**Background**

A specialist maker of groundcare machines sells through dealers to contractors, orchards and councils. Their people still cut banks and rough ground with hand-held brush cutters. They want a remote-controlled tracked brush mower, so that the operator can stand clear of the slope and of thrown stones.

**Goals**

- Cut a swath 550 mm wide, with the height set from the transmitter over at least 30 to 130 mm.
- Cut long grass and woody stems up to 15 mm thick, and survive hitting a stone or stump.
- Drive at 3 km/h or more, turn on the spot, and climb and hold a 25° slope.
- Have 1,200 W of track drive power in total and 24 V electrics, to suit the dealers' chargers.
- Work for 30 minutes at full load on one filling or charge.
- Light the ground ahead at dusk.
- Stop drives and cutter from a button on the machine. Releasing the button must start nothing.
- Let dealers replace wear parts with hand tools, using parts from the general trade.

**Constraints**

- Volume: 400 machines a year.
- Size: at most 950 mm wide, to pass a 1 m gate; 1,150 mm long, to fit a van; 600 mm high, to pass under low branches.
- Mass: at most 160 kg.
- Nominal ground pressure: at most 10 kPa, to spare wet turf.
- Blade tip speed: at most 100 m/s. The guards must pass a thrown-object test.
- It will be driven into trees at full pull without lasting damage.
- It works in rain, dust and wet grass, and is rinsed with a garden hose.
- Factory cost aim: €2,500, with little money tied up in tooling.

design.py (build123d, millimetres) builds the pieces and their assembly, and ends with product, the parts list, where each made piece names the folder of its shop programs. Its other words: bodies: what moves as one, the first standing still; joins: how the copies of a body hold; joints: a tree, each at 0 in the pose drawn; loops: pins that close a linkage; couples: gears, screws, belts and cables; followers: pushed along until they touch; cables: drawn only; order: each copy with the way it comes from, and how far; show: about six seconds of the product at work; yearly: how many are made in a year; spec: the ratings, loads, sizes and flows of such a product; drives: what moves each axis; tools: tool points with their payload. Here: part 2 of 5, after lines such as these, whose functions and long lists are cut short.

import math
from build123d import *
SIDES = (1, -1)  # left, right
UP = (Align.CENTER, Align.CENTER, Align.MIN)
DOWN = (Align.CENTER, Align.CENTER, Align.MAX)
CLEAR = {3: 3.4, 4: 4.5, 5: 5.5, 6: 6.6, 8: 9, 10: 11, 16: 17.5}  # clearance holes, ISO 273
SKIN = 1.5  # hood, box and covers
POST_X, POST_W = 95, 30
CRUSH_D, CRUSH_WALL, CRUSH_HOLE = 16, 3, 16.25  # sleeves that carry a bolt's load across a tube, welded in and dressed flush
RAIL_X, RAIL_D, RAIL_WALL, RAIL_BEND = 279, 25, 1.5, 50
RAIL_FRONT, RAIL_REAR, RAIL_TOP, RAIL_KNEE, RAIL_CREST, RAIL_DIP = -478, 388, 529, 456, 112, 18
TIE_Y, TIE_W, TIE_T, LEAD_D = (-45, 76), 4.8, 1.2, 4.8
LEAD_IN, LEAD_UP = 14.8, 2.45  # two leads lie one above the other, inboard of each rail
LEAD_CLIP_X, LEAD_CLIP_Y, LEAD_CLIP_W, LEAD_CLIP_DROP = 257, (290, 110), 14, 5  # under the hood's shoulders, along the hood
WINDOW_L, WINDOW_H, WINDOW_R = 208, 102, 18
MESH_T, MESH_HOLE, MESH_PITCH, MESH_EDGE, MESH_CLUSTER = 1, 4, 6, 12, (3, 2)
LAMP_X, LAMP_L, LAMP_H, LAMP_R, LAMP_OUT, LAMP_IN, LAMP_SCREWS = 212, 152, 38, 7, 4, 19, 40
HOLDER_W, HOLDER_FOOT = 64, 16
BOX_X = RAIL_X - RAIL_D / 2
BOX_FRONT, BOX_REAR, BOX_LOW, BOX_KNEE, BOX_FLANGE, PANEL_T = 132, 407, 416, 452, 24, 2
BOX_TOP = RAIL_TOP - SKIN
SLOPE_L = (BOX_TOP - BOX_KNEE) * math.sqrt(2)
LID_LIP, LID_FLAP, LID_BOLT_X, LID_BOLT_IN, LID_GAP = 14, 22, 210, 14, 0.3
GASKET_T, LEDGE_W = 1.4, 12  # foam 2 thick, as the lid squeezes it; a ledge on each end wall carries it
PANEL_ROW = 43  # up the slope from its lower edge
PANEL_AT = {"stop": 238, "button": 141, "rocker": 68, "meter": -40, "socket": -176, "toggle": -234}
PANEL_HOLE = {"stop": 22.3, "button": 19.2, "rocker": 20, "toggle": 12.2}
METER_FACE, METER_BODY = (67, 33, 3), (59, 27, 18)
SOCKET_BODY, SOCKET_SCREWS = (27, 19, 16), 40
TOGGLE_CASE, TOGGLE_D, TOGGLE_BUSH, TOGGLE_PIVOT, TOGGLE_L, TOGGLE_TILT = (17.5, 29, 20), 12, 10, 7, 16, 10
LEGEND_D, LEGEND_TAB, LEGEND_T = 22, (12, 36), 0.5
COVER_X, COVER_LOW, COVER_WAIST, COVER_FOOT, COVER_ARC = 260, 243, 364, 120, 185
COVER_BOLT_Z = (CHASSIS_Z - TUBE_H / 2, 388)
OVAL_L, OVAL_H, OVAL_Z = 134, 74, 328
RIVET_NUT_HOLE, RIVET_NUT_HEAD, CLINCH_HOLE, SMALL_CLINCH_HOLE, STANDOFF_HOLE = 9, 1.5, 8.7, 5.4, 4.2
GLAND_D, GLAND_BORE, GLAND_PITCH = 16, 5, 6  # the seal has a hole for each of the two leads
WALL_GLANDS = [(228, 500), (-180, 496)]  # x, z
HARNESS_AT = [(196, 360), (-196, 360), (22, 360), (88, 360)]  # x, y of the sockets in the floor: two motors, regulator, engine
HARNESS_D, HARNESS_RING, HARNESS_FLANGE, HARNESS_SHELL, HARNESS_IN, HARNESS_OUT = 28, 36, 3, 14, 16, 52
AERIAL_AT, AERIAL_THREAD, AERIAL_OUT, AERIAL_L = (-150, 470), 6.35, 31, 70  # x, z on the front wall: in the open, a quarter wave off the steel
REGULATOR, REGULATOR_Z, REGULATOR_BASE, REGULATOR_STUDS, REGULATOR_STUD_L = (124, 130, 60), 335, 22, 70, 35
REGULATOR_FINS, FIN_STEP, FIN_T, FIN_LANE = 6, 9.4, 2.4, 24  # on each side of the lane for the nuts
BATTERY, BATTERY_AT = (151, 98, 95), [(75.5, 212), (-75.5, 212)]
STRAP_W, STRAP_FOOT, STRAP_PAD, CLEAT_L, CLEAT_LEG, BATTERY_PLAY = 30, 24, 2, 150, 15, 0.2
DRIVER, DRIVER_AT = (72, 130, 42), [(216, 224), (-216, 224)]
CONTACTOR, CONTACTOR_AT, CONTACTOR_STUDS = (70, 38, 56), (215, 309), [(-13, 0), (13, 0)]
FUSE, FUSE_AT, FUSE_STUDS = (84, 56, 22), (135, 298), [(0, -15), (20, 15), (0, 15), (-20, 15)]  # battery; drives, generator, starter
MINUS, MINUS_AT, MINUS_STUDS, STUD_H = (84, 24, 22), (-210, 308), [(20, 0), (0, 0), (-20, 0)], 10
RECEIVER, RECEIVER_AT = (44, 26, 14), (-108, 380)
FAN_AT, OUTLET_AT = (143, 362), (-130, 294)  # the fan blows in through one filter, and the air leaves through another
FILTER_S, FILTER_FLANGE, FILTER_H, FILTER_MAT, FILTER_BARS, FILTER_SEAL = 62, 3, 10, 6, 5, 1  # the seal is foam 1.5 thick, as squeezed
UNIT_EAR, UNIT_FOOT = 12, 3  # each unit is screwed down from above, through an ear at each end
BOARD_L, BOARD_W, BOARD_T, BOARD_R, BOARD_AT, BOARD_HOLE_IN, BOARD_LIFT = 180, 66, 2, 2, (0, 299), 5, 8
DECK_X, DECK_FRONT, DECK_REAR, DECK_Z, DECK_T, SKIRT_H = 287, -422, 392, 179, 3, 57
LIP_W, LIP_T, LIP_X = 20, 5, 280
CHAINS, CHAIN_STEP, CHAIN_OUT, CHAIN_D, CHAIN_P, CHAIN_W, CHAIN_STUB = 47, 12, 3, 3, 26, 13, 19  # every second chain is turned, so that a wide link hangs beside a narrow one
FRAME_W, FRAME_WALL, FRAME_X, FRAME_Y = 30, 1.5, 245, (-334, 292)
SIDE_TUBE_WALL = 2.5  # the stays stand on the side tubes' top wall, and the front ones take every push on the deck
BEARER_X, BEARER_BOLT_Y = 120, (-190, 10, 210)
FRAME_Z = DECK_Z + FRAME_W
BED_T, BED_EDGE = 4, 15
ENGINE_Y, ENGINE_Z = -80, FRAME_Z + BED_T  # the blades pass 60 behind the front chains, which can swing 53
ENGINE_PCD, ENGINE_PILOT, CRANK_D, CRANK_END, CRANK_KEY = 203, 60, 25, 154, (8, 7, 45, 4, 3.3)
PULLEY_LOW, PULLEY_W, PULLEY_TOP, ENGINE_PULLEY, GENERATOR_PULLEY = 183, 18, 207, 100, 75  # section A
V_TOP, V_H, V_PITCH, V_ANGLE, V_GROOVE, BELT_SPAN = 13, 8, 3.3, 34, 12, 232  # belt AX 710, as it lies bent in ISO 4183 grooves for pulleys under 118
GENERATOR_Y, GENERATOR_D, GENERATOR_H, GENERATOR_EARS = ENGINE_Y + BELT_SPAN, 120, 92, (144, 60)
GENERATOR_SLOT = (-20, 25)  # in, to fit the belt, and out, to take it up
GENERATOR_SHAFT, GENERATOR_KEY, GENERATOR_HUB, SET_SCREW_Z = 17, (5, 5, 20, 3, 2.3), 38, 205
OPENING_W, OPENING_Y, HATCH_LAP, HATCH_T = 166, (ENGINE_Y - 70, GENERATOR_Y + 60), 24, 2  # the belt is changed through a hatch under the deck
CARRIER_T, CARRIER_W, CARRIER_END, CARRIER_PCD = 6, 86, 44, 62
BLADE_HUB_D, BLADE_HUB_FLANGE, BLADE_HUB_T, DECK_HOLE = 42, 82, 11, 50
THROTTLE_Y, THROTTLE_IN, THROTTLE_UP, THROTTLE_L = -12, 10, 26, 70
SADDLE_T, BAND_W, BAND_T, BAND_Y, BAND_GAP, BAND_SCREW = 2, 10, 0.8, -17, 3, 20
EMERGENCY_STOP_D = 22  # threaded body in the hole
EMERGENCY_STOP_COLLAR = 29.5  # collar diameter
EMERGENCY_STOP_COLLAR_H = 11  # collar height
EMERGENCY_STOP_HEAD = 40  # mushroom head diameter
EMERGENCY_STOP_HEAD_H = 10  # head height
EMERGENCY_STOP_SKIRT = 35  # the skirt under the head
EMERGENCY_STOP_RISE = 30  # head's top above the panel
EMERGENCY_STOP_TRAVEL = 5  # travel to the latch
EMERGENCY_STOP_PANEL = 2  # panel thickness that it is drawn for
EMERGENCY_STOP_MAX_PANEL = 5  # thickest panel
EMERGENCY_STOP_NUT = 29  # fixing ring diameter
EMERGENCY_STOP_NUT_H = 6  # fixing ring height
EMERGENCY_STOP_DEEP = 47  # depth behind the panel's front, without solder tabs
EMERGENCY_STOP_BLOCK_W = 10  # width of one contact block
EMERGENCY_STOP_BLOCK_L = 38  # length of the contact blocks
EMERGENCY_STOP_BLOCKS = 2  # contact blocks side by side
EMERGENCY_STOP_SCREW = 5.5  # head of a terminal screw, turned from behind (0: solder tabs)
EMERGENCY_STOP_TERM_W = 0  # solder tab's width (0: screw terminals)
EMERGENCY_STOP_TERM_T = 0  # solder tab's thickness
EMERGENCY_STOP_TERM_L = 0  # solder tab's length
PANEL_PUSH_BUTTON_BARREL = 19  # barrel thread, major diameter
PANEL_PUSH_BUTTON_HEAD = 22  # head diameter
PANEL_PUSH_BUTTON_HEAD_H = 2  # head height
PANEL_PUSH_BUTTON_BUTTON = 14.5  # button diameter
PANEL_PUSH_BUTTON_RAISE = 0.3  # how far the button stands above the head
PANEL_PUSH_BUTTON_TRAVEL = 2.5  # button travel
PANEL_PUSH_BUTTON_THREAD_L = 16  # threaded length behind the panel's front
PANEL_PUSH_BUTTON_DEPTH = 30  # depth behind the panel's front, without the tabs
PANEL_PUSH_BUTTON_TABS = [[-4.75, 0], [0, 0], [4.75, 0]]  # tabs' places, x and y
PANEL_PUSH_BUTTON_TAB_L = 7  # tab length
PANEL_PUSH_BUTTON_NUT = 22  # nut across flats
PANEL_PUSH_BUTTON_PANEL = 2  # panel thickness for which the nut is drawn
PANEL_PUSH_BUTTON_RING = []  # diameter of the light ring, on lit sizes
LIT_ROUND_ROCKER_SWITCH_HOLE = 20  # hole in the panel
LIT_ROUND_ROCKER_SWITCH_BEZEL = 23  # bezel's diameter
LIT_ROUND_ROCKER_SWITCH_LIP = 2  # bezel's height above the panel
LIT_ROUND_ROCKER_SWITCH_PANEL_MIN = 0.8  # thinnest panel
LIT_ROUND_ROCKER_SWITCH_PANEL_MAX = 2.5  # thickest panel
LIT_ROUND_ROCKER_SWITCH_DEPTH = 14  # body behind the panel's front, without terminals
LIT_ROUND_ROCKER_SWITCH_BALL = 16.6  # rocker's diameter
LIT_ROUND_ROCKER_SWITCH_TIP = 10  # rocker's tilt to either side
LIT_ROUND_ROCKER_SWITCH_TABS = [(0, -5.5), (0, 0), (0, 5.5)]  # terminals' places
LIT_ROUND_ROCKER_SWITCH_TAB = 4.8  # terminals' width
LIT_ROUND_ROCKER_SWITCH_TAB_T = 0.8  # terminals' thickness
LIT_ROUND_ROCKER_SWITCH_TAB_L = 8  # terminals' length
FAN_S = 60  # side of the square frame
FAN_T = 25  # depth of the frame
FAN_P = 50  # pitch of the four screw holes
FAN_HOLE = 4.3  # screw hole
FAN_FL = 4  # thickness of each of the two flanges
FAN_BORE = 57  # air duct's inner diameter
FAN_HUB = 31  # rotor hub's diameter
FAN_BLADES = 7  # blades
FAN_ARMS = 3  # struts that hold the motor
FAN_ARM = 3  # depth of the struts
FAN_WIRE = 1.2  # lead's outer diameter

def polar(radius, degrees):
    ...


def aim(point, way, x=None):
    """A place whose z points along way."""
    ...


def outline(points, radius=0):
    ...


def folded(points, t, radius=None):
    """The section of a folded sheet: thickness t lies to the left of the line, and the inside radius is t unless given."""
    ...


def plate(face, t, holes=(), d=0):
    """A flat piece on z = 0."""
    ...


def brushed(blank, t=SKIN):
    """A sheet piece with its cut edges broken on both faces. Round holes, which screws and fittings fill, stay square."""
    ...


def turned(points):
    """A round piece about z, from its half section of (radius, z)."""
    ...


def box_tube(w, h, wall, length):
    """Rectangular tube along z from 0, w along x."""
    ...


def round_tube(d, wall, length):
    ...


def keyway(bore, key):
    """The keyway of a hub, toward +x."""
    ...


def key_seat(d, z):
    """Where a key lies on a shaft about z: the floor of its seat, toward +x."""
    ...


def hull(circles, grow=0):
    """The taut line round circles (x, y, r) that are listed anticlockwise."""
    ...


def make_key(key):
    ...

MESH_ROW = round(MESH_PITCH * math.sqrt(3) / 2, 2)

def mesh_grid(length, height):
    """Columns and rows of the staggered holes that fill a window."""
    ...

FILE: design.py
def perforated(length, height):
    columns, rows = mesh_grid(length, height)
    hole = RegularPolygon(MESH_HOLE / 2, 6, major_radius=False, rotation=30).wire()
    holes = [Pos((c - (columns - 1) / 2 + r % 2 / 2 - 0.25) * MESH_PITCH, (r - (rows - 1) / 2) * MESH_ROW) * hole for r in range(rows) for c in range(columns)]
    with BuildPart() as mesh:
        extrude(Face(Wire.make_rect(length + 2 * MESH_EDGE, height + 2 * MESH_EDGE), holes), amount=MESH_T, dir=(0, 0, 1), clean=False)
    return mesh.part


def make_side_mesh():
    return perforated(WINDOW_L, WINDOW_H)


def make_rear_mesh():
    return perforated(OVAL_L, OVAL_H)


def make_lamp_holder():
    """A bridge behind the cheek; its feet lie on z = 0."""
    y, z = LAMP_H / 2 + 3, LAMP_IN - SKIN
    with BuildPart() as holder:
        with BuildSketch(Plane.YZ):
            add(folded([(-y - HOLDER_FOOT, 0), (-y, 0), (-y, z), (y, z), (y, 0), (y + HOLDER_FOOT, 0)], SKIN))
        extrude(amount=HOLDER_W / 2, both=True)
        with GridLocations(LAMP_SCREWS, 0, 2, 1):
            Hole(CLEAR[5] / 2)
    return holder.part


def make_lamp_housing():
    """It shines along +z; the cheek's face is z = 0."""
    with BuildPart() as housing:
        with BuildSketch(Plane.XY.offset(-LAMP_IN)):
            RectangleRounded(LAMP_L, LAMP_H, LAMP_R)
        extrude(amount=LAMP_IN + LAMP_OUT)
        chamfer(housing.edges().group_by(Axis.Z)[-1], 1)
        with BuildSketch(Plane.XY.offset(-8)):
            RectangleRounded(LAMP_L - 8, LAMP_H - 8, LAMP_R - 3)
        extrude(amount=8 + LAMP_OUT, mode=Mode.SUBTRACT)
        with Locations((0, 0, -LAMP_IN)):
            with GridLocations(LAMP_SCREWS, 0, 2, 1):
                Cylinder(2.5, 9, align=UP, mode=Mode.SUBTRACT)
    return housing.part


def make_lamp_reflector():
    with BuildPart() as reflector:
        with BuildSketch(Plane.XY.offset(-8)):
            RectangleRounded(LAMP_L - 8, LAMP_H - 8, LAMP_R - 3)
        extrude(amount=6.5 + LAMP_OUT)
        for x in (-LAMP_L / 4 + 5, LAMP_L / 4 - 5):
            with BuildSketch(Plane.XY.offset(LAMP_OUT - 1.5)):
                with Locations((x, 0)):
                    Rectangle(LAMP_L / 2 - 20, LAMP_H - 14)
            with BuildSketch(Plane.XY.offset(-6)):
                with Locations((x, 0)):
                    Rectangle(24, 14)
            loft(mode=Mode.SUBTRACT)
            with Locations((x, 0, -6)):
                with GridLocations(5, 6, 4, 2):
                    Box(3, 3, 1, align=UP)
        with GridLocations(LAMP_L - 8, 0, 2, 1):
            Cylinder(2.5, 2 * LAMP_OUT, mode=Mode.SUBTRACT)  # a notch at each end
    return reflector.part


def make_lamp_lens():
    with BuildPart() as lens:
        with BuildSketch(Plane.XY.offset(LAMP_OUT - 1.5)):
            RectangleRounded(LAMP_L - 8, LAMP_H - 8, LAMP_R - 3)
        extrude(amount=1.5)
    return lens.part


def make_cable_tie():
    """Round the rail at the origin and two leads at +x."""
    loop = [(0, 0, RAIL_D / 2), (LEAD_IN, -LEAD_UP, LEAD_D / 2), (LEAD_IN, LEAD_UP, LEAD_D / 2)]
    with BuildPart() as tie:
        with BuildSketch():
            add(Face(hull(loop, TIE_T)))
            with Locations((0, -RAIL_D / 2 - 2.5)):
                Rectangle(6, 5)
            add(Face(hull(loop)), mode=Mode.SUBTRACT)
        extrude(amount=TIE_W / 2, both=True)
    return tie.part


def make_lead_clip():
    """Its sticky face lies on z = 0, and the lead runs along y below it."""
    with BuildPart() as clip:
        Box(LEAD_CLIP_W, LEAD_CLIP_W, 1.5, align=DOWN)
        with Locations((0, 0, -LEAD_CLIP_DROP)):
            Cylinder(LEAD_D / 2 + 1.5, LEAD_CLIP_W / 2, rotation=(90, 0, 0))
            Cylinder(LEAD_D / 2 + 0.1, LEAD_CLIP_W, rotation=(90, 0, 0), mode=Mode.SUBTRACT)
            Box(LEAD_D - 1.5, LEAD_CLIP_W, LEAD_D, align=DOWN, mode=Mode.SUBTRACT)
    return clip.part


def make_throttle_body():
    """Its saddle lies on the rail, which runs along y; the lever's pivot stands inboard, at -x."""
    with BuildPart() as body:
        with Locations((0, BAND_Y / 2 + 2, SADDLE_T)):
            Cylinder(RAIL_D / 2, BAND_W - BAND_Y + 8, rotation=(90, 0, 0))
        Box(18, 80, RAIL_D, align=UP, mode=Mode.INTERSECT)
        with Locations((-THROTTLE_IN, 0, 8)):
            Cylinder(12, THROTTLE_UP - 8, align=UP)
            Cylinder(3, THROTTLE_UP - 2, align=UP)
        with Locations((-THROTTLE_IN, 0, THROTTLE_UP + 4)):
            Cylinder(11, 3, align=UP)
        Cylinder(RAIL_D / 2, 80, rotation=(90, 0, 0), mode=Mode.SUBTRACT)
    return body.part


def make_throttle_band():
    """Round the rail at the origin and the saddle at +y; a screw draws its two lugs together."""
    loop = [(0, 0, RAIL_D / 2), (0, SADDLE_T, RAIL_D / 2)]
    with BuildPart() as band:
        with BuildSketch():
            add(Face(hull(loop, BAND_T)))
            Rectangle(BAND_GAP + 2 * BAND_T, BAND_SCREW + BAND_W / 2, align=(Align.CENTER, Align.MAX))
            Rectangle(BAND_GAP, 2 * BAND_SCREW, align=(Align.CENTER, Align.MAX), mode=Mode.SUBTRACT)
            add(Face(hull(loop)), mode=Mode.SUBTRACT)
        extrude(amount=BAND_W / 2, both=True)
        with Locations(aim((0, -BAND_SCREW, 0), (1, 0, 0))):
            Hole(CLEAR[4] / 2)
    return band.part


def make_throttle_lever():
    with BuildPart() as lever:
        with BuildSketch():
            Circle(12)
            Rectangle(10, THROTTLE_L - 20, align=(Align.CENTER, Align.MAX))
            Circle(3.05, mode=Mode.SUBTRACT)
        extrude(amount=4)
        with Locations((0, 17 - THROTTLE_L, 6)):
            knob = Box(16, 34, 17, mode=Mode.PRIVATE)
        add(knob.fillet(5, knob.edges()))
    return lever.part


# ---------------------------------------------------------------- control box and rear cover

SLOPE = Plane(origin=(0, BOX_REAR, BOX_KNEE), x_dir=(-1, 0, 0), z_dir=(0, 1, 1))  # its y runs up the panel
BOX_IN = BOX_X - SKIN
BOX_CREST = BOX_REAR - BOX_TOP + BOX_KNEE


def on_slope(x, up=PANEL_ROW, out=0):
    return SLOPE.location * Pos(-x, up, out)


def unit_screws(size, at):
    """The two screws of a unit on the box's floor, along its longer side."""
    reach = (max(size[:2]) - UNIT_EAR) / 2
    return [(at[0] + s * reach * (size[0] > size[1]), at[1] + s * reach * (size[0] < size[1])) for s in SIDES]


UNIT_SCREWS = [p for size, at in [(DRIVER, DRIVER_AT[0]), (DRIVER, DRIVER_AT[1]), (CONTACTOR, CONTACTOR_AT), (FUSE, FUSE_AT), (MINUS, MINUS_AT)]
               for p in unit_screws(size, at)]
BOARD_HOLES = [(x * (BOARD_L / 2 - BOARD_HOLE_IN), y * (BOARD_W / 2 - BOARD_HOLE_IN)) for x in SIDES for y in SIDES]
STANDOFFS = [(BOARD_AT[0] + x, BOARD_AT[1] + y) for x, y in BOARD_HOLES]
STRAP_X = BATTERY_AT[0][0] + BATTERY[0] / 2 + STRAP_PAD
STRAP_BOLTS = [(s * (STRAP_X + STRAP_FOOT - 9), BATTERY_AT[0][1]) for s in SIDES]
VENTS, VENT_D = [FAN_AT, OUTLET_AT], FAN_BORE - 3
FAN_SCREWS, OUTLET_SCREWS = ([(at[0] + x * FAN_P / 2, at[1] + y * FAN_P / 2) for x in SIDES for y in SIDES] for at in VENTS)
LEDGE_Y = (BOX_FRONT + BOX_FLANGE, BOX_CREST - 1)
LID_FRONT_BOLTS = [(s * LID_BOLT_X, BOX_FRONT + LID_BOLT_IN) for s in SIDES]
LID_REAR_BOLTS = [(s * LID_BOLT_X, SLOPE_L - LID_BOLT_IN) for s in SIDES]


def box_tray_blank():
    with BuildPart() as tray:
        with BuildSketch(Plane.YZ):
            add(folded([(BOX_FRONT + BOX_FLANGE, BOX_TOP), (BOX_FRONT, BOX_TOP), (BOX_FRONT, BOX_LOW), (BOX_REAR - PANEL_T, BOX_LOW)], SKIN))
        extrude(amount=BOX_IN, both=True)
        with BuildSketch(Plane.XY.offset(BOX_LOW)):
            for spots, d in ((UNIT_SCREWS + OUTLET_SCREWS, SMALL_CLINCH_HOLE), (FAN_SCREWS, CLEAR[5]), (VENTS, VENT_D), (STANDOFFS, STANDOFF_HOLE), (STRAP_BOLTS, CLEAR[6]),
                             (HARNESS_AT, HARNESS_D + 0.2)):
                with Locations(*spots):
                    Circle(d / 2)
        extrude(amount=SKIN, mode=Mode.SUBTRACT)
        with BuildSketch(Plane.XZ.offset(-BOX_FRONT)):
            with Locations(*WALL_GLANDS):
                Circle(GLAND_D / 2 + 0.1)
            with Locations(AERIAL_AT):
                Circle(AERIAL_THREAD / 2 + 0.1)
        extrude(amount=-SKIN, mode=Mode.SUBTRACT)
        with BuildSketch(Plane.XY.offset(BOX_TOP)):
            with Locations(*LID_FRONT_BOLTS):
                Circle(CLINCH_HOLE / 2)
        extrude(amount=-SKIN, mode=Mode.SUBTRACT)
    return tray.part


def make_box_tray():
    return brushed(box_tray_blank())


def control_panel_blank():
    with BuildPart() as panel:
        with BuildSketch(Plane.YZ):
            add(folded([(BOX_REAR, BOX_LOW), (BOX_REAR, BOX_KNEE), (BOX_CREST + 1.5, BOX_TOP - 1.5)], PANEL_T))
        extrude(amount=BOX_IN, both=True)
        with BuildSketch(SLOPE):
            for name, d in PANEL_HOLE.items():
                with Locations((-PANEL_AT[name], PANEL_ROW)):
                    Circle(d / 2)
            with Locations((-PANEL_AT["meter"], PANEL_ROW)):
                Rectangle(METER_BODY[0] + 0.4, METER_BODY[1] + 0.4)
            with Locations((-PANEL_AT["socket"], PANEL_ROW)):
                Rectangle(SOCKET_BODY[0] + 0.5, SOCKET_BODY[1] + 0.5)
                with GridLocations(SOCKET_SCREWS, 0, 2, 1):
                    Circle(CLEAR[3] / 2)
            with Locations(*LID_REAR_BOLTS):
                Circle(CLINCH_HOLE / 2)
        extrude(amount=-PANEL_T, mode=Mode.SUBTRACT)
    return panel.part


def make_control_panel():
    return brushed(control_panel_blank(), PANEL_T)


def box_end_blank():
    return plate(outline([(BOX_FRONT, BOX_LOW), (BOX_REAR, BOX_LOW), (BOX_REAR, BOX_KNEE), (BOX_CREST - SKIN, RAIL_TOP), (BOX_FRONT, RAIL_TOP)]), SKIN)


def make_box_end():
    return brushed(box_end_blank())


def make_lid_ledge():
    return plate(Rectangle(LEDGE_W, LEDGE_Y[1] - LEDGE_Y[0]), SKIN)


def over_box(gap):
    """Crest and rear edge of a line that runs so far over the box's top and slope."""
    flap = LID_FLAP / math.sqrt(2)
    return [(BOX_CREST + gap * math.tan(math.radians(22.5)), BOX_TOP + gap), (BOX_CREST + flap + gap / math.sqrt(2), BOX_TOP - flap + gap / math.sqrt(2))]


def lid_holes(high):
    """The holes for the lid's bolts, standing on the box's top and slope."""
    for plane, spots in ((Plane.XY.offset(BOX_TOP), LID_FRONT_BOLTS), (SLOPE, LID_REAR_BOLTS)):
        for x, y in spots:
            yield plane.location * Pos(x, y) * Solid.make_cylinder(CLEAR[6] / 2 + 0.2, high)


def box_lid_blank():
    with BuildPart() as lid:
        with BuildSketch(Plane.YZ):
            add(folded([(BOX_FRONT - LID_GAP, RAIL_TOP - LID_LIP), (BOX_FRONT - LID_GAP, BOX_TOP + GASKET_T), *over_box(GASKET_T)], SKIN))
        extrude(amount=BOX_IN - LID_GAP, both=True)
        add(list(lid_holes(GASKET_T + SKIN)), mode=Mode.SUBTRACT)
    return lid.part


def make_box_lid():
    return brushed(box_lid_blank())


def make_lid_gasket():
    """Four lengths of strip, butted into a frame."""
    with BuildPart() as gasket:
        with BuildSketch(Plane.YZ):
            add(folded([(BOX_FRONT + 2 * SKIN, BOX_TOP), *over_box(0)], GASKET_T, 0.2))
        extrude(amount=BOX_IN - LID_GAP, both=True)
        with Locations((0, sum(LEDGE_Y) / 2, BOX_TOP)):
            Box(2 * (BOX_IN - LEDGE_W), LEDGE_Y[1] - LEDGE_Y[0], 4 * GASKET_T, mode=Mode.SUBTRACT)
        add(list(lid_holes(GASKET_T)), mode=Mode.SUBTRACT)
    return gasket.part


COVER_BOLTS = [(s * POST_X, z) for s in SIDES for z in COVER_BOLT_Z]


def rear_cover_blank():
    top = BOX_LOW - 0.5
    with BuildPart() as cover:
        with BuildSketch():
            with BuildLine():
                Polyline((-COVER_X, COVER_WAIST), (-COVER_X, top), (COVER_X, top), (COVER_X, COVER_WAIST))
                RadiusArc((COVER_X, COVER_WAIST), (COVER_FOOT, COVER_LOW), -COVER_ARC)
                Line((COVER_FOOT, COVER_LOW), (-COVER_FOOT, COVER_LOW))
                RadiusArc((-COVER_FOOT, COVER_LOW), (-COVER_X, COVER_WAIST), -COVER_ARC)
            make_face()
            with Locations((0, OVAL_Z)):
                SlotOverall(OVAL_L, OVAL_H, mode=Mode.SUBTRACT)
            with Locations(*COVER_BOLTS):
                Circle(CLEAR[6] / 2 + 0.2, mode=Mode.SUBTRACT)
        extrude(amount=SKIN, dir=(0, 0, 1))
    return cover.part


def make_rear_cover():
    return brushed(rear_cover_blank())


def battery_strap_blank():
    x, z = STRAP_X, BATTERY[2] + STRAP_PAD
    with BuildPart() as strap:
        with BuildSketch(Plane.XZ):
            add(folded([(-x - STRAP_FOOT, 0), (-x, 0), (-x, z), (x, z), (x, 0), (x + STRAP_FOOT, 0)], SKIN))
        extrude(amount=STRAP_W / 2, both=True)
        with Locations(*[(x, 0) for x, _ in STRAP_BOLTS]):
            Hole(CLEAR[6] / 2)
    return strap.part


def make_battery_strap():
    return brushed(battery_strap_blank())


def make_strap_pad():
    """Foam strip 3 thick, as the strap squeezes it."""
    x, z, low = STRAP_X, BATTERY[2] + STRAP_PAD, 10
    with BuildPart() as pad:
        with BuildSketch(Plane.XZ) as section:
            add(outline([(-x, low), (x, low), (x, z), (-x, z)]))
            fillet(section.vertices().group_by(Axis.Y)[-1], SKIN)
            Rectangle(2 * (x - STRAP_PAD), 2 * BATTERY[2], mode=Mode.SUBTRACT)
        extrude(amount=STRAP_W / 2, both=True)
    return pad.part


def make_battery_cleat():
    """An angle that stands on z = 0, with its back at y = 0."""
    with BuildPart() as cleat:
        with BuildSketch(Plane.YZ):
            add(folded([(0, CLEAT_LEG), (0, 0), (CLEAT_LEG, 0)], SKIN))
        extrude(amount=CLEAT_L / 2, both=True)
    return cleat.part


BATTERY_POLES = [(s * (BATTERY[0] / 2 - 20), BATTERY[1] / 2 - 14) for s in SIDES]


def make_battery():
    with BuildPart() as battery:
        with BuildSketch():
            RectangleRounded(*BATTERY[:2], 4)
        extrude(amount=BATTERY[2])
        chamfer(battery.edges().group_by(Axis.Z)[-1], 1)
        with Locations(*[(x, y, BATTERY[2]) for x, y in BATTERY_POLES]):
            Box(6.3, 10, 6, align=UP)
    return battery.part


def boxed_unit(size, fins=0, studs=()):
    """A bought electric unit that stands on z = 0, with an ear for an M4 screw at each end."""
    w, d = (side - 2 * UNIT_EAR * (side == max(size[:2])) for side in size[:2])
    with BuildPart() as unit:
        with BuildSketch():
            RectangleRounded(*size[:2], 3)
            with Locations(*unit_screws(size, (0, 0))):
                Circle(CLEAR[4] / 2, mode=Mode.SUBTRACT)
        extrude(amount=UNIT_FOOT)
        Box(w, d, size[2], align=UP)
        with Locations((0, 0, size[2])):
            if fins:
                with GridLocations(w / (fins + 1), 0, fins, 1):
                    Box(w / (fins + 1) / 2, d - 36, 10, align=DOWN, mode=Mode.SUBTRACT)
            if studs:
                with Locations(*studs):
                    Cylinder(6, 3, align=UP)
                    Cylinder(3, STUD_H, align=UP)
    return unit.part


def make_motor_driver():
    return boxed_unit(DRIVER, fins=8)


def make_regulator():
    """Its back lies on z = 0, and its fins stand upright, along y."""
    w, h, deep = REGULATOR
    with BuildPart() as regulator:
        with BuildSketch():
            RectangleRounded(w, h, 4)
            with GridLocations(0, REGULATOR_STUDS, 1, 2):
                Circle(4, mode=Mode.SUBTRACT)
        extrude(amount=REGULATOR_BASE)
        with BuildSketch(Plane.XY.offset(REGULATOR_BASE)):
            with Locations(*[(s * ((FIN_LANE + FIN_T) / 2 + k * FIN_STEP), 0) for s in SIDES for k in range(REGULATOR_FINS)]):
                Rectangle(FIN_T, h - 8)
        extrude(amount=deep - REGULATOR_BASE)
    return regulator.part


def make_contactor():
    return boxed_unit(CONTACTOR, studs=CONTACTOR_STUDS)


def make_fuse():
    with BuildPart() as block:
        add(boxed_unit(FUSE, studs=FUSE_STUDS))
        with Locations((0, -20, FUSE[2])):
            with GridLocations(40, 0, 2, 1):
                Box(11, 4, 9, align=UP)  # the blade fuses of board and charger
    return block.part


def make_minus_bar():
    return boxed_unit(MINUS, studs=MINUS_STUDS)


def make_receiver():
    with BuildPart() as receiver:
        Box(*RECEIVER, align=UP)
        chamfer(receiver.edges().group_by(Axis.Z)[-1], 1.5)
    return receiver.part


def make_control_board():
    return plate(RectangleRounded(BOARD_L, BOARD_W, BOARD_R), BOARD_T, BOARD_HOLES, 3.2)


def make_meter():
    with BuildPart() as meter:
        with BuildSketch():
            RectangleRounded(*METER_FACE[:2], 4)
        extrude(amount=METER_FACE[2])
        Box(*METER_BODY, align=DOWN)
        for s in SIDES:  # the catches behind the panel
            with BuildSketch(Plane.XZ):
                add(outline([(s * METER_BODY[0] / 2, -PANEL_T), (s * (METER_BODY[0] / 2 + 0.8), -PANEL_T), (s * METER_BODY[0] / 2, -10)]))
            extrude(amount=5, both=True)
        with Locations((-1, 2, METER_FACE[2])):
            Box(38, 14, 1, mode=Mode.SUBTRACT)
            with Locations((25, 4), (25, -5)):
                Cylinder(2.2, 2)
    return meter.part


def make_charge_socket():
    with BuildPart() as socket:
        with BuildSketch():
            add(Face(hull([(SOCKET_SCREWS / 2, 0, 5), (8, 6, 5.5), (-8, 6, 5.5), (-SOCKET_SCREWS / 2, 0, 5), (-8, -6, 5.5), (8, -6, 5.5)])))
            with GridLocations(SOCKET_SCREWS, 0, 2, 1):
                Circle(CLEAR[3] / 2, mode=Mode.SUBTRACT)
        extrude(amount=3)
        Box(*SOCKET_BODY, align=DOWN)
        with BuildSketch(Plane.XY.offset(3)):
            RectangleRounded(SOCKET_BODY[0] + 3, SOCKET_BODY[1] + 3, 3)
        extrude(amount=4, taper=10)  # the flap
        with Locations((0, 12.5, 4)):
            Cylinder(2.5, 24, rotation=(0, 90, 0))
    return socket.part


def make_toggle_body():
    """The panel's face is z = 0."""
    with BuildPart() as body:
        with Locations((0, 0, -PANEL_T)):
            Box(*TOGGLE_CASE, align=DOWN)
            Cylinder(TOGGLE_D / 2, TOGGLE_BUSH + PANEL_T, align=UP)
        with Locations((0, 0, -PANEL_T - TOGGLE_CASE[2])):
            with GridLocations(0, 10, 1, 2):
                Box(6.3, 0.8, 8, align=DOWN)
        with Locations((0, 0, TOGGLE_PIVOT - 4.4)):
            Cylinder(4.35, TOGGLE_BUSH, align=UP, mode=Mode.SUBTRACT)
    return body.part


def make_toggle_plate():
    with BuildPart() as legend:
        with BuildSketch():
            Circle(LEGEND_D / 2)
            RectangleRounded(*LEGEND_TAB, 2)
            Circle(TOGGLE_D / 2 + 0.1, mode=Mode.SUBTRACT)
        extrude(amount=LEGEND_T)
    return legend.part


def make_toggle_lever():
    """Its ball lies at the origin."""
    with BuildPart() as lever:
        Sphere(4.3)
        Cone(2, 2.9, TOGGLE_L, align=UP)
        with Locations((0, 0, TOGGLE_L)):
            Sphere(3)
    return lever.part


def make_gland():
    """The wall's outer face is z = 0."""
    with BuildPart() as gland:
        with BuildSketch():
            RegularPolygon(9.5, 6, major_radius=False)
        extrude(amount=5)
        add(turned([(0, -8), (GLAND_D / 2, -8), (GLAND_D / 2, 7), (9.5, 7), (9.5, 16), (7, 21), (0, 21)]))
        with GridLocations(GLAND_PITCH, 0, 2, 1):
            Hole(GLAND_BORE / 2)
    return gland.part


def make_gland_nut():
    return make_hexagon_nut(GLAND_D, 21, 5)


def make_harness_socket():
    """The floor's underside is z = 0, and the plug comes from +z."""
    r, ring, end = HARNESS_D / 2, HARNESS_RING / 2, HARNESS_FLANGE + HARNESS_SHELL
    return turned([(0, -HARNESS_IN), (r - 1, -HARNESS_IN), (r, 1 - HARNESS_IN), (r, 0), (ring, 0), (ring, HARNESS_FLANGE), (r, HARNESS_FLANGE), (r, end - 1), (r - 1, end), (0, end)])


def make_harness_plug():
    """Screwed home on its socket."""
    r, ring, end = HARNESS_D / 2, HARNESS_RING / 2, HARNESS_FLANGE + HARNESS_SHELL
    with BuildPart() as plug:
        add(turned([(0, end), (r, end), (r, HARNESS_FLANGE + 2), (ring, HARNESS_FLANGE + 2), (ring, end + 6), (r + 1, end + 8), (r, HARNESS_OUT - 6), (r - 3, HARNESS_OUT), (0, HARNESS_OUT)]))
        with PolarLocations(ring + 1, 12):
            Cylinder(2.2, end + 8, align=UP, mode=Mode.SUBTRACT)  # grip
    return plug.part


def make_aerial():
    """The wall's outer face is z = 0; the whip stands along +y."""
    r = AERIAL_THREAD / 2
    with BuildPart() as aerial:
        add(turned([(0, -8), (r, -8), (r, 0), (6, 0), (6, 3), (4.5, 4), (4.5, AERIAL_OUT + 3), (3, AERIAL_OUT + 5), (0, AERIAL_OUT + 5)]))
        with Locations(aim((0, 0, AERIAL_OUT), (0, 1, 0))):
            Cone(2, 1, AERIAL_L, align=UP)
    return aerial.part


def make_filter_frame():
    """Its flange lies on z = 0."""
    r = VENT_D / 2
    with BuildPart() as frame:
        with BuildSketch():
            RectangleRounded(FILTER_S, FILTER_S, 5)
        extrude(amount=FILTER_FLANGE)
        Cylinder(r + 3, FILTER_H, align=UP)
        Cylinder(r, FILTER_H, align=UP, mode=Mode.SUBTRACT)
        Cylinder(r + 1.5, FILTER_MAT, align=UP, mode=Mode.SUBTRACT)
        with BuildSketch(Plane.XY.offset(FILTER_MAT)):
            with GridLocations(VENT_D / (FILTER_BARS + 1), 0, FILTER_BARS, 1):
                Rectangle(1.5, FILTER_S)
            Circle(r + 2, mode=Mode.INTERSECT)
        extrude(amount=FILTER_H - FILTER_MAT)
        with GridLocations(FAN_P, FAN_P, 2, 2):
            Hole(CLEAR[5] / 2)
    return frame.part


def make_filter_seal():
    with BuildPart() as seal:
        with BuildSketch():
            RectangleRounded(FILTER_S, FILTER_S, 5)
            Circle(VENT_D / 2, mode=Mode.SUBTRACT)
            with GridLocations(FAN_P, FAN_P, 2, 2):
                Circle(CLEAR[5] / 2, mode=Mode.SUBTRACT)
        extrude(amount=-FILTER_SEAL)
    return seal.part


def make_filter_mat():
    return plate(Circle(VENT_D / 2 + 1.5), FILTER_MAT)


def make_emergency_stop_body():
    with BuildPart() as body:
        Cylinder(EMERGENCY_STOP_COLLAR / 2, EMERGENCY_STOP_COLLAR_H, align=(Align.CENTER, Align.CENTER, Align.MIN))
        fillet(body.edges().group_by(Axis.Z)[-1], 1.2)
        Cylinder(EMERGENCY_STOP_D / 2, EMERGENCY_STOP_MAX_PANEL + EMERGENCY_STOP_NUT_H + 2, rotation=(180, 0, 0), align=(Align.CENTER, Align.CENTER, Align.MIN))
        with Locations((0, 0, EMERGENCY_STOP_COLLAR_H)):
            Cylinder(0.41 * EMERGENCY_STOP_D + 0.15, 2 * EMERGENCY_STOP_TRAVEL + 2, mode=Mode.SUBTRACT)  # the head's stem slides here
    return body.part


def make_emergency_stop_head():
    with BuildPart() as head:
        with Locations((0, 0, EMERGENCY_STOP_RISE - EMERGENCY_STOP_HEAD_H / 2)):
            Cylinder(EMERGENCY_STOP_HEAD / 2, EMERGENCY_STOP_HEAD_H)
        fillet(head.edges().group_by(Axis.Z)[-1], 3)
        with Locations((0, 0, EMERGENCY_STOP_RISE - EMERGENCY_STOP_HEAD_H)):
            with PolarLocations(EMERGENCY_STOP_HEAD / 2 + 0.4, 30):
                Cylinder(1.2, 6, align=UP, mode=Mode.SUBTRACT)  # grip
            skirt = EMERGENCY_STOP_RISE - EMERGENCY_STOP_HEAD_H - EMERGENCY_STOP_TRAVEL - 1
            Cylinder(EMERGENCY_STOP_SKIRT / 2, skirt, align=DOWN)
            Cylinder(EMERGENCY_STOP_COLLAR / 2 + 0.3, skirt, align=DOWN, mode=Mode.SUBTRACT)
        with Locations((0, 0, EMERGENCY_STOP_COLLAR_H - 0.8)):
            Cylinder(0.41 * EMERGENCY_STOP_D, EMERGENCY_STOP_RISE - EMERGENCY_STOP_COLLAR_H - 2, align=(Align.CENTER, Align.CENTER, Align.MIN))
        with BuildSketch(Plane.XY.offset(EMERGENCY_STOP_RISE)):  # arrows that show the way to turn
            for a in (0, 120, 240):
                SlotArc(CenterArc((0, 0), 0.28 * EMERGENCY_STOP_HEAD, a, 60), 0.035 * EMERGENCY_STOP_HEAD)
                with Locations(Location((0.28 * EMERGENCY_STOP_HEAD * math.cos(math.radians(a)), 0.28 * EMERGENCY_STOP_HEAD * math.sin(math.radians(a)), 0), (0, 0, a + 30))):
                    RegularPolygon(0.07 * EMERGENCY_STOP_HEAD, 3)
        extrude(amount=-0.7, mode=Mode.SUBTRACT)
    return head.part


def make_emergency_stop_nut():
    with BuildPart() as nut:
        with Locations((0, 0, -EMERGENCY_STOP_PANEL - EMERGENCY_STOP_NUT_H / 2)):
            Cylinder(EMERGENCY_STOP_NUT / 2, EMERGENCY_STOP_NUT_H)
            with PolarLocations(EMERGENCY_STOP_NUT / 2, 12):
                Cylinder(0.05 * EMERGENCY_STOP_NUT, EMERGENCY_STOP_NUT_H, mode=Mode.SUBTRACT)
            Cylinder(EMERGENCY_STOP_D / 2, EMERGENCY_STOP_NUT_H, mode=Mode.SUBTRACT)
    return nut.part


def make_emergency_stop_contacts():
    top = -EMERGENCY_STOP_MAX_PANEL - EMERGENCY_STOP_NUT_H - 2
    with BuildPart() as contacts:
        with Locations((0, 0, top - 3)):
            Box(EMERGENCY_STOP_COLLAR, EMERGENCY_STOP_COLLAR, 6)  # coupling on the body's end
        fillet(contacts.edges().filter_by(Axis.Z), 2)
        with Locations((0, 0, (top - 6 - EMERGENCY_STOP_DEEP) / 2)):
            with GridLocations(EMERGENCY_STOP_BLOCK_W, 0, EMERGENCY_STOP_BLOCKS, 1):
                Box(EMERGENCY_STOP_BLOCK_W - 0.3, EMERGENCY_STOP_BLOCK_L, EMERGENCY_STOP_DEEP + top - 6)
        if EMERGENCY_STOP_SCREW:
            with GridLocations(EMERGENCY_STOP_BLOCK_W, EMERGENCY_STOP_BLOCK_L, EMERGENCY_STOP_BLOCKS, 2):
                with Locations((0, 0, 8 - EMERGENCY_STOP_DEEP)):
                    Box(4.5, 12, 4.5, mode=Mode.SUBTRACT)  # the wire goes in at the block's end
            with GridLocations(EMERGENCY_STOP_BLOCK_W, EMERGENCY_STOP_BLOCK_L - 10, EMERGENCY_STOP_BLOCKS, 2):
                with Locations((0, 0, -EMERGENCY_STOP_DEEP)):
                    Cylinder(EMERGENCY_STOP_SCREW / 2 + 0.5, 6, mode=Mode.SUBTRACT)
                with Locations((0, 0, 2.2 - EMERGENCY_STOP_DEEP)):
                    Cylinder(EMERGENCY_STOP_SCREW / 2, 2.4)  # terminal screw, sunk
                with Locations((0, 0, 1 - EMERGENCY_STOP_DEEP)):
                    Box(EMERGENCY_STOP_SCREW, 1, 1.6, mode=Mode.SUBTRACT)
        else:
            with Locations((0, 0, -EMERGENCY_STOP_DEEP - EMERGENCY_STOP_TERM_L / 2)):
                with GridLocations(EMERGENCY_STOP_BLOCK_W, EMERGENCY_STOP_BLOCK_L - 1.6 * EMERGENCY_STOP_TERM_W, EMERGENCY_STOP_BLOCKS, 2):
                    Box(EMERGENCY_STOP_TERM_W, EMERGENCY_STOP_TERM_T, EMERGENCY_STOP_TERM_L)
    return contacts.part

def make_panel_push_button_body():
    with BuildPart() as body:
        with Locations((0, 0, PANEL_PUSH_BUTTON_HEAD_H / 2)):
            Cylinder(PANEL_PUSH_BUTTON_HEAD / 2, PANEL_PUSH_BUTTON_HEAD_H)
        chamfer(body.edges().sort_by(Axis.Z)[-1], 0.8)
        with Locations((0, 0, -PANEL_PUSH_BUTTON_THREAD_L / 2)):
            Cylinder(PANEL_PUSH_BUTTON_BARREL / 2, PANEL_PUSH_BUTTON_THREAD_L)
        with Locations((0, 0, -PANEL_PUSH_BUTTON_DEPTH / 2)):
            Cylinder(PANEL_PUSH_BUTTON_BARREL / 2 - 1, PANEL_PUSH_BUTTON_DEPTH)  # plastic switch block
        with Locations(*[(x, y, -PANEL_PUSH_BUTTON_DEPTH - PANEL_PUSH_BUTTON_TAB_L / 2) for x, y in PANEL_PUSH_BUTTON_TABS]):
            Box(0.5, 2.2 if PANEL_PUSH_BUTTON_BARREL < 14 else 2.8, PANEL_PUSH_BUTTON_TAB_L)
        with Locations(*[Location((x, y, -PANEL_PUSH_BUTTON_DEPTH - PANEL_PUSH_BUTTON_TAB_L + 2), (0, 90, 0)) for x, y in PANEL_PUSH_BUTTON_TABS]):
            Cylinder(0.6, 1, mode=Mode.SUBTRACT)
        for ring in PANEL_PUSH_BUTTON_RING:  # light ring round the button
            with Locations((0, 0, PANEL_PUSH_BUTTON_HEAD_H)):
                Cylinder(ring / 2, 0.5, mode=Mode.SUBTRACT)
        with Locations((0, 0, PANEL_PUSH_BUTTON_HEAD_H - 2.6 - PANEL_PUSH_BUTTON_TRAVEL)):
            Cylinder(PANEL_PUSH_BUTTON_BUTTON / 2 + 0.1, 9, align=(Align.CENTER, Align.CENTER, Align.MIN), mode=Mode.SUBTRACT)
    return body.part


def make_panel_push_button_button():
    with BuildPart() as button:
        with Locations((0, 0, PANEL_PUSH_BUTTON_HEAD_H - 2.5)):
            Cylinder(PANEL_PUSH_BUTTON_BUTTON / 2, 2.5 + PANEL_PUSH_BUTTON_RAISE, align=(Align.CENTER, Align.CENTER, Align.MIN))
        fillet(button.edges().sort_by(Axis.Z)[-1], 0.25)
    return button.part


def make_panel_push_button_nut():
    with BuildPart() as nut:
        with BuildSketch(Plane.XY.offset(-PANEL_PUSH_BUTTON_PANEL)):
            RegularPolygon(PANEL_PUSH_BUTTON_NUT / 2, 6, major_radius=False)
            Circle(PANEL_PUSH_BUTTON_BARREL / 2 + 0.04, mode=Mode.SUBTRACT)
        extrude(amount=-3)
    return nut.part


def make_lit_round_rocker_switch_body():
    r, down = LIT_ROUND_ROCKER_SWITCH_HOLE / 2 - 0.15, (Align.CENTER, Align.CENTER, Align.MAX)
    with BuildPart() as body:
        Cylinder(LIT_ROUND_ROCKER_SWITCH_BEZEL / 2, LIT_ROUND_ROCKER_SWITCH_LIP, align=(Align.CENTER, Align.CENTER, Align.MIN))
        fillet(body.edges().group_by(Axis.Z)[-1], LIT_ROUND_ROCKER_SWITCH_LIP / 2)
        Cylinder(r, LIT_ROUND_ROCKER_SWITCH_DEPTH, align=down)
        with BuildSketch(Plane.XZ):
            for s in (-1, 1):
                with BuildLine():
                    Polyline((s * (r - 1), -LIT_ROUND_ROCKER_SWITCH_PANEL_MIN), (s * r, -LIT_ROUND_ROCKER_SWITCH_PANEL_MIN), (s * (r + 0.9), -LIT_ROUND_ROCKER_SWITCH_PANEL_MAX - 0.5), (s * (r - 0.2), -LIT_ROUND_ROCKER_SWITCH_DEPTH + 1), (s * (r - 1), -LIT_ROUND_ROCKER_SWITCH_DEPTH + 1), close=True)
                make_face()
        extrude(amount=2.5, both=True)  # the sprung wings, slanted to bear on a thin or a thick panel
        Sphere(LIT_ROUND_ROCKER_SWITCH_BALL / 2 + 0.2, mode=Mode.SUBTRACT)  # the seat that the rocker tips in
        with Locations(*[(x, y, 0.5 - LIT_ROUND_ROCKER_SWITCH_DEPTH) for x, y in LIT_ROUND_ROCKER_SWITCH_TABS]):
            Box(LIT_ROUND_ROCKER_SWITCH_TAB, LIT_ROUND_ROCKER_SWITCH_TAB_T, LIT_ROUND_ROCKER_SWITCH_TAB_L + 0.5, align=down)
        with Locations(*[Location((x, y, 3 - LIT_ROUND_ROCKER_SWITCH_DEPTH - LIT_ROUND_ROCKER_SWITCH_TAB_L), (90, 0, 0)) for x, y in LIT_ROUND_ROCKER_SWITCH_TABS]):
            Cylinder(LIT_ROUND_ROCKER_SWITCH_TAB / 6, 2, mode=Mode.SUBTRACT)
    return body.part


def make_lit_round_rocker_switch_rocker():
    r, up = LIT_ROUND_ROCKER_SWITCH_BALL / 2, LIT_ROUND_ROCKER_SWITCH_LIP - 0.2
    with BuildPart() as rocker:
        with Locations(Location((0, 0, 0), (LIT_ROUND_ROCKER_SWITCH_TIP, 0, 0))):
            Sphere(r)  # a ball cut to a rocker, so that it tips in its seat without a gap
            with Locations((0, 0, -r / 2)):
                Box(2 * r, 2 * r, r, align=(Align.CENTER, Align.CENTER, Align.MAX), mode=Mode.SUBTRACT)
            for side, align in ((1, Align.MIN), (-1, Align.MAX)):
                with Locations(Location((0, 0, up), (side * LIT_ROUND_ROCKER_SWITCH_TIP, 0, 0))):
                    Box(3 * r, 3 * r, 2 * r, align=(Align.CENTER, align, Align.MIN), mode=Mode.SUBTRACT)
            with Locations(Location((0, 0, up), (LIT_ROUND_ROCKER_SWITCH_TIP, 0, 0))):
                with Locations((0, r / 2, 0)):
                    Box(r / 12, r / 3, 0.4, mode=Mode.SUBTRACT)  # I
            with Locations(Location((0, 0, up), (-LIT_ROUND_ROCKER_SWITCH_TIP, 0, 0))):
                with Locations((0, -r / 2, 0)):
                    Torus(r / 6, r / 24, mode=Mode.SUBTRACT)  # O
    return rocker.part


def make_fan_frame():
    with BuildPart() as frame:
        with BuildSketch(Plane.XY, Plane.XY.offset(FAN_T - FAN_FL)):
            RectangleRounded(FAN_S, FAN_S, (FAN_S - FAN_P) * 0.42)
        extrude(amount=FAN_FL)
        with Locations((0, 0, FAN_T / 2)):
            Cylinder(FAN_S / 2 - 0.2, FAN_T)
            Cylinder(FAN_BORE / 2, FAN_T, mode=Mode.SUBTRACT)
        with Locations((0, 0, FAN_ARM / 2)):
            Cylinder(FAN_HUB / 2, FAN_ARM)  # motor's base, with the circuit board inside
        reach = (FAN_BORE + 1 - FAN_HUB) / 2 + 1
        for k in range(FAN_ARMS):
            with Locations(Location((0, 0, 0), (0, 0, 360 / FAN_ARMS * k - 90)) * Location((FAN_HUB / 2 - 1 + reach / 2, 0, FAN_ARM / 2))):
                Box(reach, 2 * FAN_WIRE + 1.4, FAN_ARM)
        with Locations(*[(x, y, FAN_T / 2) for x in (-FAN_P / 2, FAN_P / 2) for y in (-FAN_P / 2, FAN_P / 2)]):
            Cylinder(FAN_HOLE / 2, FAN_T, mode=Mode.SUBTRACT)
        with Locations((0, -FAN_HUB / 2 + 1 - FAN_S / 2, FAN_WIRE / 2)):
            Box(2 * FAN_WIRE + 0.1, FAN_S, FAN_WIRE + 0.1, mode=Mode.SUBTRACT)  # the leads' channel, out through the flange
    return frame.part


def make_fan_rotor():
    low, high = FAN_ARM + 0.4, FAN_T - 0.5
    tall, tip = high - low - 0.8, FAN_BORE / 2 - 0.012 * FAN_S - 0.1
    with BuildPart() as blade:
        for r, lean in ((FAN_HUB / 2 - 0.6, 48), (tip + 2, 28)):
            c, s = math.cos(math.radians(lean)), math.sin(math.radians(lean))
            half = tall / s / 2 * 0.94
            with BuildSketch(Plane((r, 0, (low + high) / 2), (0, c, s), (1, 0, 0))):
                with BuildLine():
                    ThreePointArc((-half, 0), (0, half * 0.14 + 0.5 + FAN_S / 150), (half, 0))
                    ThreePointArc((half, 0), (0, half * 0.14), (-half, 0))
                make_face()
        loft()
        with Locations((0, 0, (low + high) / 2)):
            Cylinder(tip, high - low, mode=Mode.INTERSECT)
    with BuildPart() as rotor:
        with Locations((0, 0, (low + high) / 2)):
            Cylinder(FAN_HUB / 2, high - low)
        fillet(rotor.edges().group_by(Axis.Z)[-1], FAN_HUB * 0.04)
        for k in range(FAN_BLADES):
            add(blade.part.rotate(Axis.Z, 360 / FAN_BLADES * k))
    return rotor.part


# ---------------------------------------------------------------- deck, engine and cutter

BEARER_BOLTS = [(s * BEARER_X, y) for s in SIDES for y in BEARER_BOLT_Y]
FRAME_RUN = FRAME_Y[1] - FRAME_Y[0] - FRAME_W
ENGINE_BOLTS = [polar(ENGINE_PCD / 2, a) for a in (-90, 30, 150)]
GENERATOR_BOLTS = [(x * GENERATOR_EARS[0] / 2, y * GENERATOR_EARS[1] / 2) for x in SIDES for y in SIDES]
CARRIER_BOLTS = [polar(CARRIER_PCD / 2, a) for a in (0, 90, 180, 270)]
OPENING_MID, OPENING_L = sum(OPENING_Y) / 2, OPENING_Y[1] - OPENING_Y[0]
HATCH_BOLTS = [(s * (OPENING_W + HATCH_LAP) / 2, OPENING_MID + k * (OPENING_L / 2 - 10)) for s in SIDES for k in (-1, 0, 1)]


def deck_blank():
    with BuildPart() as deck:
        with BuildSketch(Plane.XZ.offset(-DECK_FRONT)):
            add(folded([(DECK_X, -SKIRT_H), (DECK_X, 0), (-DECK_X, 0), (-DECK_X, -SKIRT_H)], DECK_T))
        extrude(amount=DECK_FRONT - DECK_REAR)
        with BuildSketch():
            with Locations((0, OPENING_MID)):
                RectangleRounded(OPENING_W, OPENING_L, 20)
        extrude(amount=-DECK_T, mode=Mode.SUBTRACT)
        with Locations(*BEARER_BOLTS):
            Hole(CLEAR[8] / 2)
        with Locations(*HATCH_BOLTS):
            Hole(CLEAR[6] / 2)
    return deck.part


def make_deck():
    return brushed(deck_blank(), DECK_T)


def belt_hatch_blank():
    with BuildPart() as hatch:
        with BuildSketch():
            with Locations((0, OPENING_MID)):
                RectangleRounded(OPENING_W + 2 * HATCH_LAP, OPENING_L + HATCH_LAP, 10)
            with Locations((0, ENGINE_Y)):
                Circle(DECK_HOLE / 2, mode=Mode.SUBTRACT)
            with Locations(*HATCH_BOLTS):
                Circle(CLEAR[6] / 2 + 0.2, mode=Mode.SUBTRACT)
        extrude(amount=HATCH_T)
    return hatch.part


def make_belt_hatch():
    return brushed(belt_hatch_blank(), HATCH_T)


def make_deck_lip():
    with BuildPart() as lip:
        Box(LIP_W, LIP_T, 2 * LIP_X)
    return lip.part


def make_deck_cross_tube():
    return box_tube(FRAME_W, FRAME_W, FRAME_WALL, 2 * FRAME_X)


def make_deck_side_tube():
    return box_tube(FRAME_W, FRAME_W, SIDE_TUBE_WALL, FRAME_RUN)


BEARER_HOLES = [y - FRAME_Y[0] - FRAME_W / 2 for y in BEARER_BOLT_Y]


def make_engine_bearer():
    with BuildPart() as bearer:
        add(box_tube(FRAME_W, FRAME_W, FRAME_WALL, FRAME_RUN))
        with Locations(*[aim((0, 0, z), (0, 1, 0)) for z in BEARER_HOLES]):
            Hole(CRUSH_HOLE / 2)
    return bearer.part


def make_bearer_sleeve():
    return round_tube(CRUSH_D, CRUSH_WALL, FRAME_W)


def guard_chain(links):
    """Hangs from z = 0, where its top link is cut and welded."""
    r = (CHAIN_W - CHAIN_D) / 2
    with BuildPart() as link:
        with BuildLine(Plane.XZ):
            side = (CHAIN_P + CHAIN_D) / 2 - r
            Line((-r, 0), (-r, side))
            ThreePointArc((-r, side), (0, side + r), (r, side))
            Line((r, side), (r, -side))
            ThreePointArc((r, -side), (0, -side - r), (-r, -side))
            Line((-r, -side), (-r, 0))
        with BuildSketch():
            with Locations((-r, 0)):
                Circle(CHAIN_D / 2)
        sweep()
    hung = [Location((0, 0, CHAIN_P / 2 + CHAIN_D - CHAIN_STUB - k * (CHAIN_P - 0.02)), (0, 0, 90 * (k % 2))) * link.solid() for k in range(links)]
    return Part([hung[0].split(Plane.XY, Keep.BOTTOM), *hung[1:]])


def make_front_chain():
    return guard_chain(3)


def make_rear_chain():
    return guard_chain(4)


def engine_bed_blank():
    front, rear = BEARER_BOLT_Y[0] - BED_EDGE, BEARER_BOLT_Y[-1] + BED_EDGE
    travel = GENERATOR_SLOT[1] - GENERATOR_SLOT[0]
    with BuildPart() as bed:
        with BuildSketch():
            with Locations((0, (front + rear) / 2)):
                RectangleRounded(2 * (BEARER_X + BED_EDGE), rear - front, 10)
            with Locations((0, ENGINE_Y)):
                Circle(ENGINE_PILOT / 2 + 0.2, mode=Mode.SUBTRACT)
                with Locations(*ENGINE_BOLTS):
                    Circle(CLEAR[8] / 2, mode=Mode.SUBTRACT)
            with Locations((0, (ENGINE_Y + GENERATOR_Y) / 2 + 24)):
                RectangleRounded(170, 50, 20, mode=Mode.SUBTRACT)
            with Locations((0, GENERATOR_Y + sum(GENERATOR_SLOT) / 2)):  # slots, to tension the belt
                SlotCenterToCenter(travel, GENERATOR_HUB + 4, rotation=90, mode=Mode.SUBTRACT)
                with Locations(*GENERATOR_BOLTS):
                    SlotCenterToCenter(travel, CLEAR[8], rotation=90, mode=Mode.SUBTRACT)
            with Locations(*BEARER_BOLTS):
                Circle(CLEAR[8] / 2, mode=Mode.SUBTRACT)
        extrude(amount=BED_T)
    return bed.part


def make_engine_bed():
    return brushed(engine_bed_blank(), BED_T)


def make_engine_block():
    """Vertical-shaft engine on its mounting face z = 0, the cylinder toward -y."""
    with BuildPart() as block:
        add(turned([(0, -BED_T), (ENGINE_PILOT / 2, -BED_T), (ENGINE_PILOT / 2, 0), (113, 0), (113, 14), (88, 20), (92, 60), (92, 66), (88, 68), (86, 150), (0, 150)]))
        with Locations((0, -150, 88)):
            Box(84, 150, 84)  # cylinder and head
        with BuildSketch(*[Plane.XZ.offset(100 + 12 * k) for k in range(9)]):
            with Locations((0, 88)):
                RectangleRounded(124, 116, 18)
        extrude(amount=3)  # fins
        with BuildSketch(Plane.XZ.offset(215)):
            with Locations((0, 88)):
                RectangleRounded(112, 100, 22)
        extrude(amount=14)
        with BuildSketch(Plane.XZ.offset(229)):
            with Locations((0, 88)):
                RectangleRounded(84, 78, 20)
        extrude(amount=26, taper=10)  # rocker cover
        with BuildSketch(Plane.XZ.offset(229)):
            with Locations((0, 88)):
                with GridLocations(88, 76, 2, 2):
                    RegularPolygon(5.5, 6)
        extrude(amount=6)
        with Locations((86, 52, 50)):
            Cylinder(28, 100, align=UP)  # starter motor
        with Locations(aim((-70, 40, 50), (-1, 0.3, 1))):
            Cylinder(12, 70, align=UP)  # oil filler
        with Locations(*ENGINE_BOLTS):
            Cylinder(4, 20, align=UP, mode=Mode.SUBTRACT)
        with Locations((0, 0, -BED_T)):
            Cylinder(15.05, 60, align=UP, mode=Mode.SUBTRACT)
    return block.part


def make_engine_cowl():
    """Fan cowl, recoil starter, tank and air cleaner."""
    with BuildPart() as cowl:
        with BuildSketch(Plane.XY.offset(150)):
            add(Face(hull([(0, 0, 108), (-50, -170, 40), (50, -170, 40)])))
        extrude(amount=85)
        fillet(cowl.edges().group_by(Axis.Z)[-1], 9)
        add(turned([(0, 235), (98, 235), (94, 268), (74, 284), (0, 286)]))
        with Locations((0, 0, 250)):
            with PolarLocations(92, 20):
                Box(24, 7, 40, align=UP, mode=Mode.SUBTRACT)  # air slots
        with Locations((0, 66, 150)):
            tank = Box(300, 82, 92, align=UP, mode=Mode.PRIVATE)
        add(tank.fillet(20, tank.edges()))
        with Locations((108, 68, 232)):
            Cylinder(24, 30, align=UP)  # filler cap
        with Locations((112, -140, 70)):
            cleaner = Box(98, 120, 125, align=UP, mode=Mode.PRIVATE)
        add(cleaner.fillet(14, cleaner.edges()))
        with Locations(aim((-40, 52, 262), (-0.3, 0.6, 0.5))):
            Cylinder(7, 46, align=UP)
        with Locations(aim((-56, 84, 289), (1, 0.4, 0.35))):
            Cylinder(9, 56)  # starter grip
        add(make_engine_block(), mode=Mode.SUBTRACT)
    return cowl.part


def make_engine_silencer():
    with BuildPart() as silencer:
        with Locations((-116, -155, 92)):
            Box(100, 116, 100)
        fillet(silencer.edges(), 20)
        with Locations(aim((-42, -206, 88), (-1, 0, 0))):
            Cylinder(6, 50, align=UP)
        with Locations(aim((-120, -205, 80), (0, -1, 0))):
            Cylinder(13, 24, align=UP)
            Cylinder(11, 24, align=UP, mode=Mode.SUBTRACT)
    return silencer.part


CRANK_KEY_AT = key_seat(CRANK_D, CRANK_END + CRANK_KEY[2] / 2 + 6 - ENGINE_Z)(CRANK_KEY)
CRANK_THREAD, CRANK_THREAD_PITCH, CRANK_THREAD_L, CRANK_BOLT_L = 9.525, 1.058, 32, 38  # 3/8-24 UNF


def make_crankshaft():
    r, end, shoulder = CRANK_D / 2 - 0.01, CRANK_END - ENGINE_Z, PULLEY_TOP - ENGINE_Z
    with BuildPart() as shaft:
        add(turned([(0, 56), (15, 56), (15, shoulder), (r, shoulder), (r, end + 1), (r - 1, end), (CRANK_THREAD / 2, end), (CRANK_THREAD / 2, end + CRANK_THREAD_L), (0, end + CRANK_THREAD_L)]))
        add(CRANK_KEY_AT.location * make_key(CRANK_KEY), mode=Mode.SUBTRACT)
    return shaft.part


def make_generator():
    with BuildPart() as generator:
        with BuildSketch():
            RectangleRounded(GENERATOR_EARS[0] + 24, GENERATOR_EARS[1] + 24, 12)
            with Locations(*GENERATOR_BOLTS):
                Circle(CLEAR[8] / 2, mode=Mode.SUBTRACT)
        extrude(amount=8)
        r, h = GENERATOR_D / 2, GENERATOR_H
        add(turned([(0, 0), (r, 0), (r, 22), (r - 3, 24), (r - 3, h - 24), (r, h - 22), (r, h - 6), (r - 8, h), (0, h)]))
        with Locations((0, 0, h)):
            with PolarLocations(34, 12):
                Box(24, 6, 4, align=DOWN, mode=Mode.SUBTRACT)
        Cylinder(10.05, 40, align=UP, mode=Mode.SUBTRACT)
    return generator.part


GENERATOR_HUB_TOP = FRAME_Z + 2
GENERATOR_KEY_AT = key_seat(GENERATOR_SHAFT, (PULLEY_LOW + GENERATOR_HUB_TOP) / 2 + 2 - ENGINE_Z)(GENERATOR_KEY)


def make_generator_shaft():
    r, end, shoulder = GENERATOR_SHAFT / 2 - 0.01, PULLEY_LOW - ENGINE_Z, GENERATOR_HUB_TOP - ENGINE_Z
    with BuildPart() as shaft:
        add(turned([(0, 40), (10, 40), (10, shoulder), (r, shoulder), (r, end + 1), (r - 1, end), (0, end)]))
        add(GENERATOR_KEY_AT.location * make_key(GENERATOR_KEY), mode=Mode.SUBTRACT)
    return shaft.part


def pulley_section(pitch_d, bore, hub, length):
    r, mid = pitch_d / 2 + V_PITCH, PULLEY_W / 2
    floor = V_TOP / 2 - V_GROOVE * math.tan(math.radians(V_ANGLE / 2))
    return [(bore / 2 + 0.5, 0), (r, 0), (r, mid - V_TOP / 2), (r - V_GROOVE, mid - floor), (r - V_GROOVE, mid + floor), (r, mid + V_TOP / 2), (r, PULLEY_W),
            (hub / 2, PULLEY_W), (hub / 2, length), (bore / 2 + 0.5, length), (bore / 2, length - 0.5), (bore / 2, 0.5)]


ENGINE_PULLEY_SECTION = pulley_section(ENGINE_PULLEY, CRANK_D, BLADE_HUB_D, PULLEY_TOP - PULLEY_LOW)
GENERATOR_PULLEY_SECTION = pulley_section(GENERATOR_PULLEY, GENERATOR_SHAFT, GENERATOR_HUB, GENERATOR_HUB_TOP - PULLEY_LOW)


def make_engine_pulley():
    with BuildPart() as pulley:
        add(turned(ENGINE_PULLEY_SECTION))
        extrude(keyway(CRANK_D, CRANK_KEY), amount=PULLEY_TOP - PULLEY_LOW, mode=Mode.SUBTRACT)
    return pulley.part


def make_generator_pulley():
    with BuildPart() as pulley:
        add(turned(GENERATOR_PULLEY_SECTION))
        extrude(keyway(GENERATOR_SHAFT, GENERATOR_KEY), amount=GENERATOR_HUB_TOP - PULLEY_LOW, mode=Mode.SUBTRACT)
        with Locations(aim((0, 0, SET_SCREW_Z - PULLEY_LOW), (1, 0, 0))):
            Cylinder(2.5, GENERATOR_HUB, align=UP, mode=Mode.SUBTRACT)  # M5, on the key
    return pulley.part
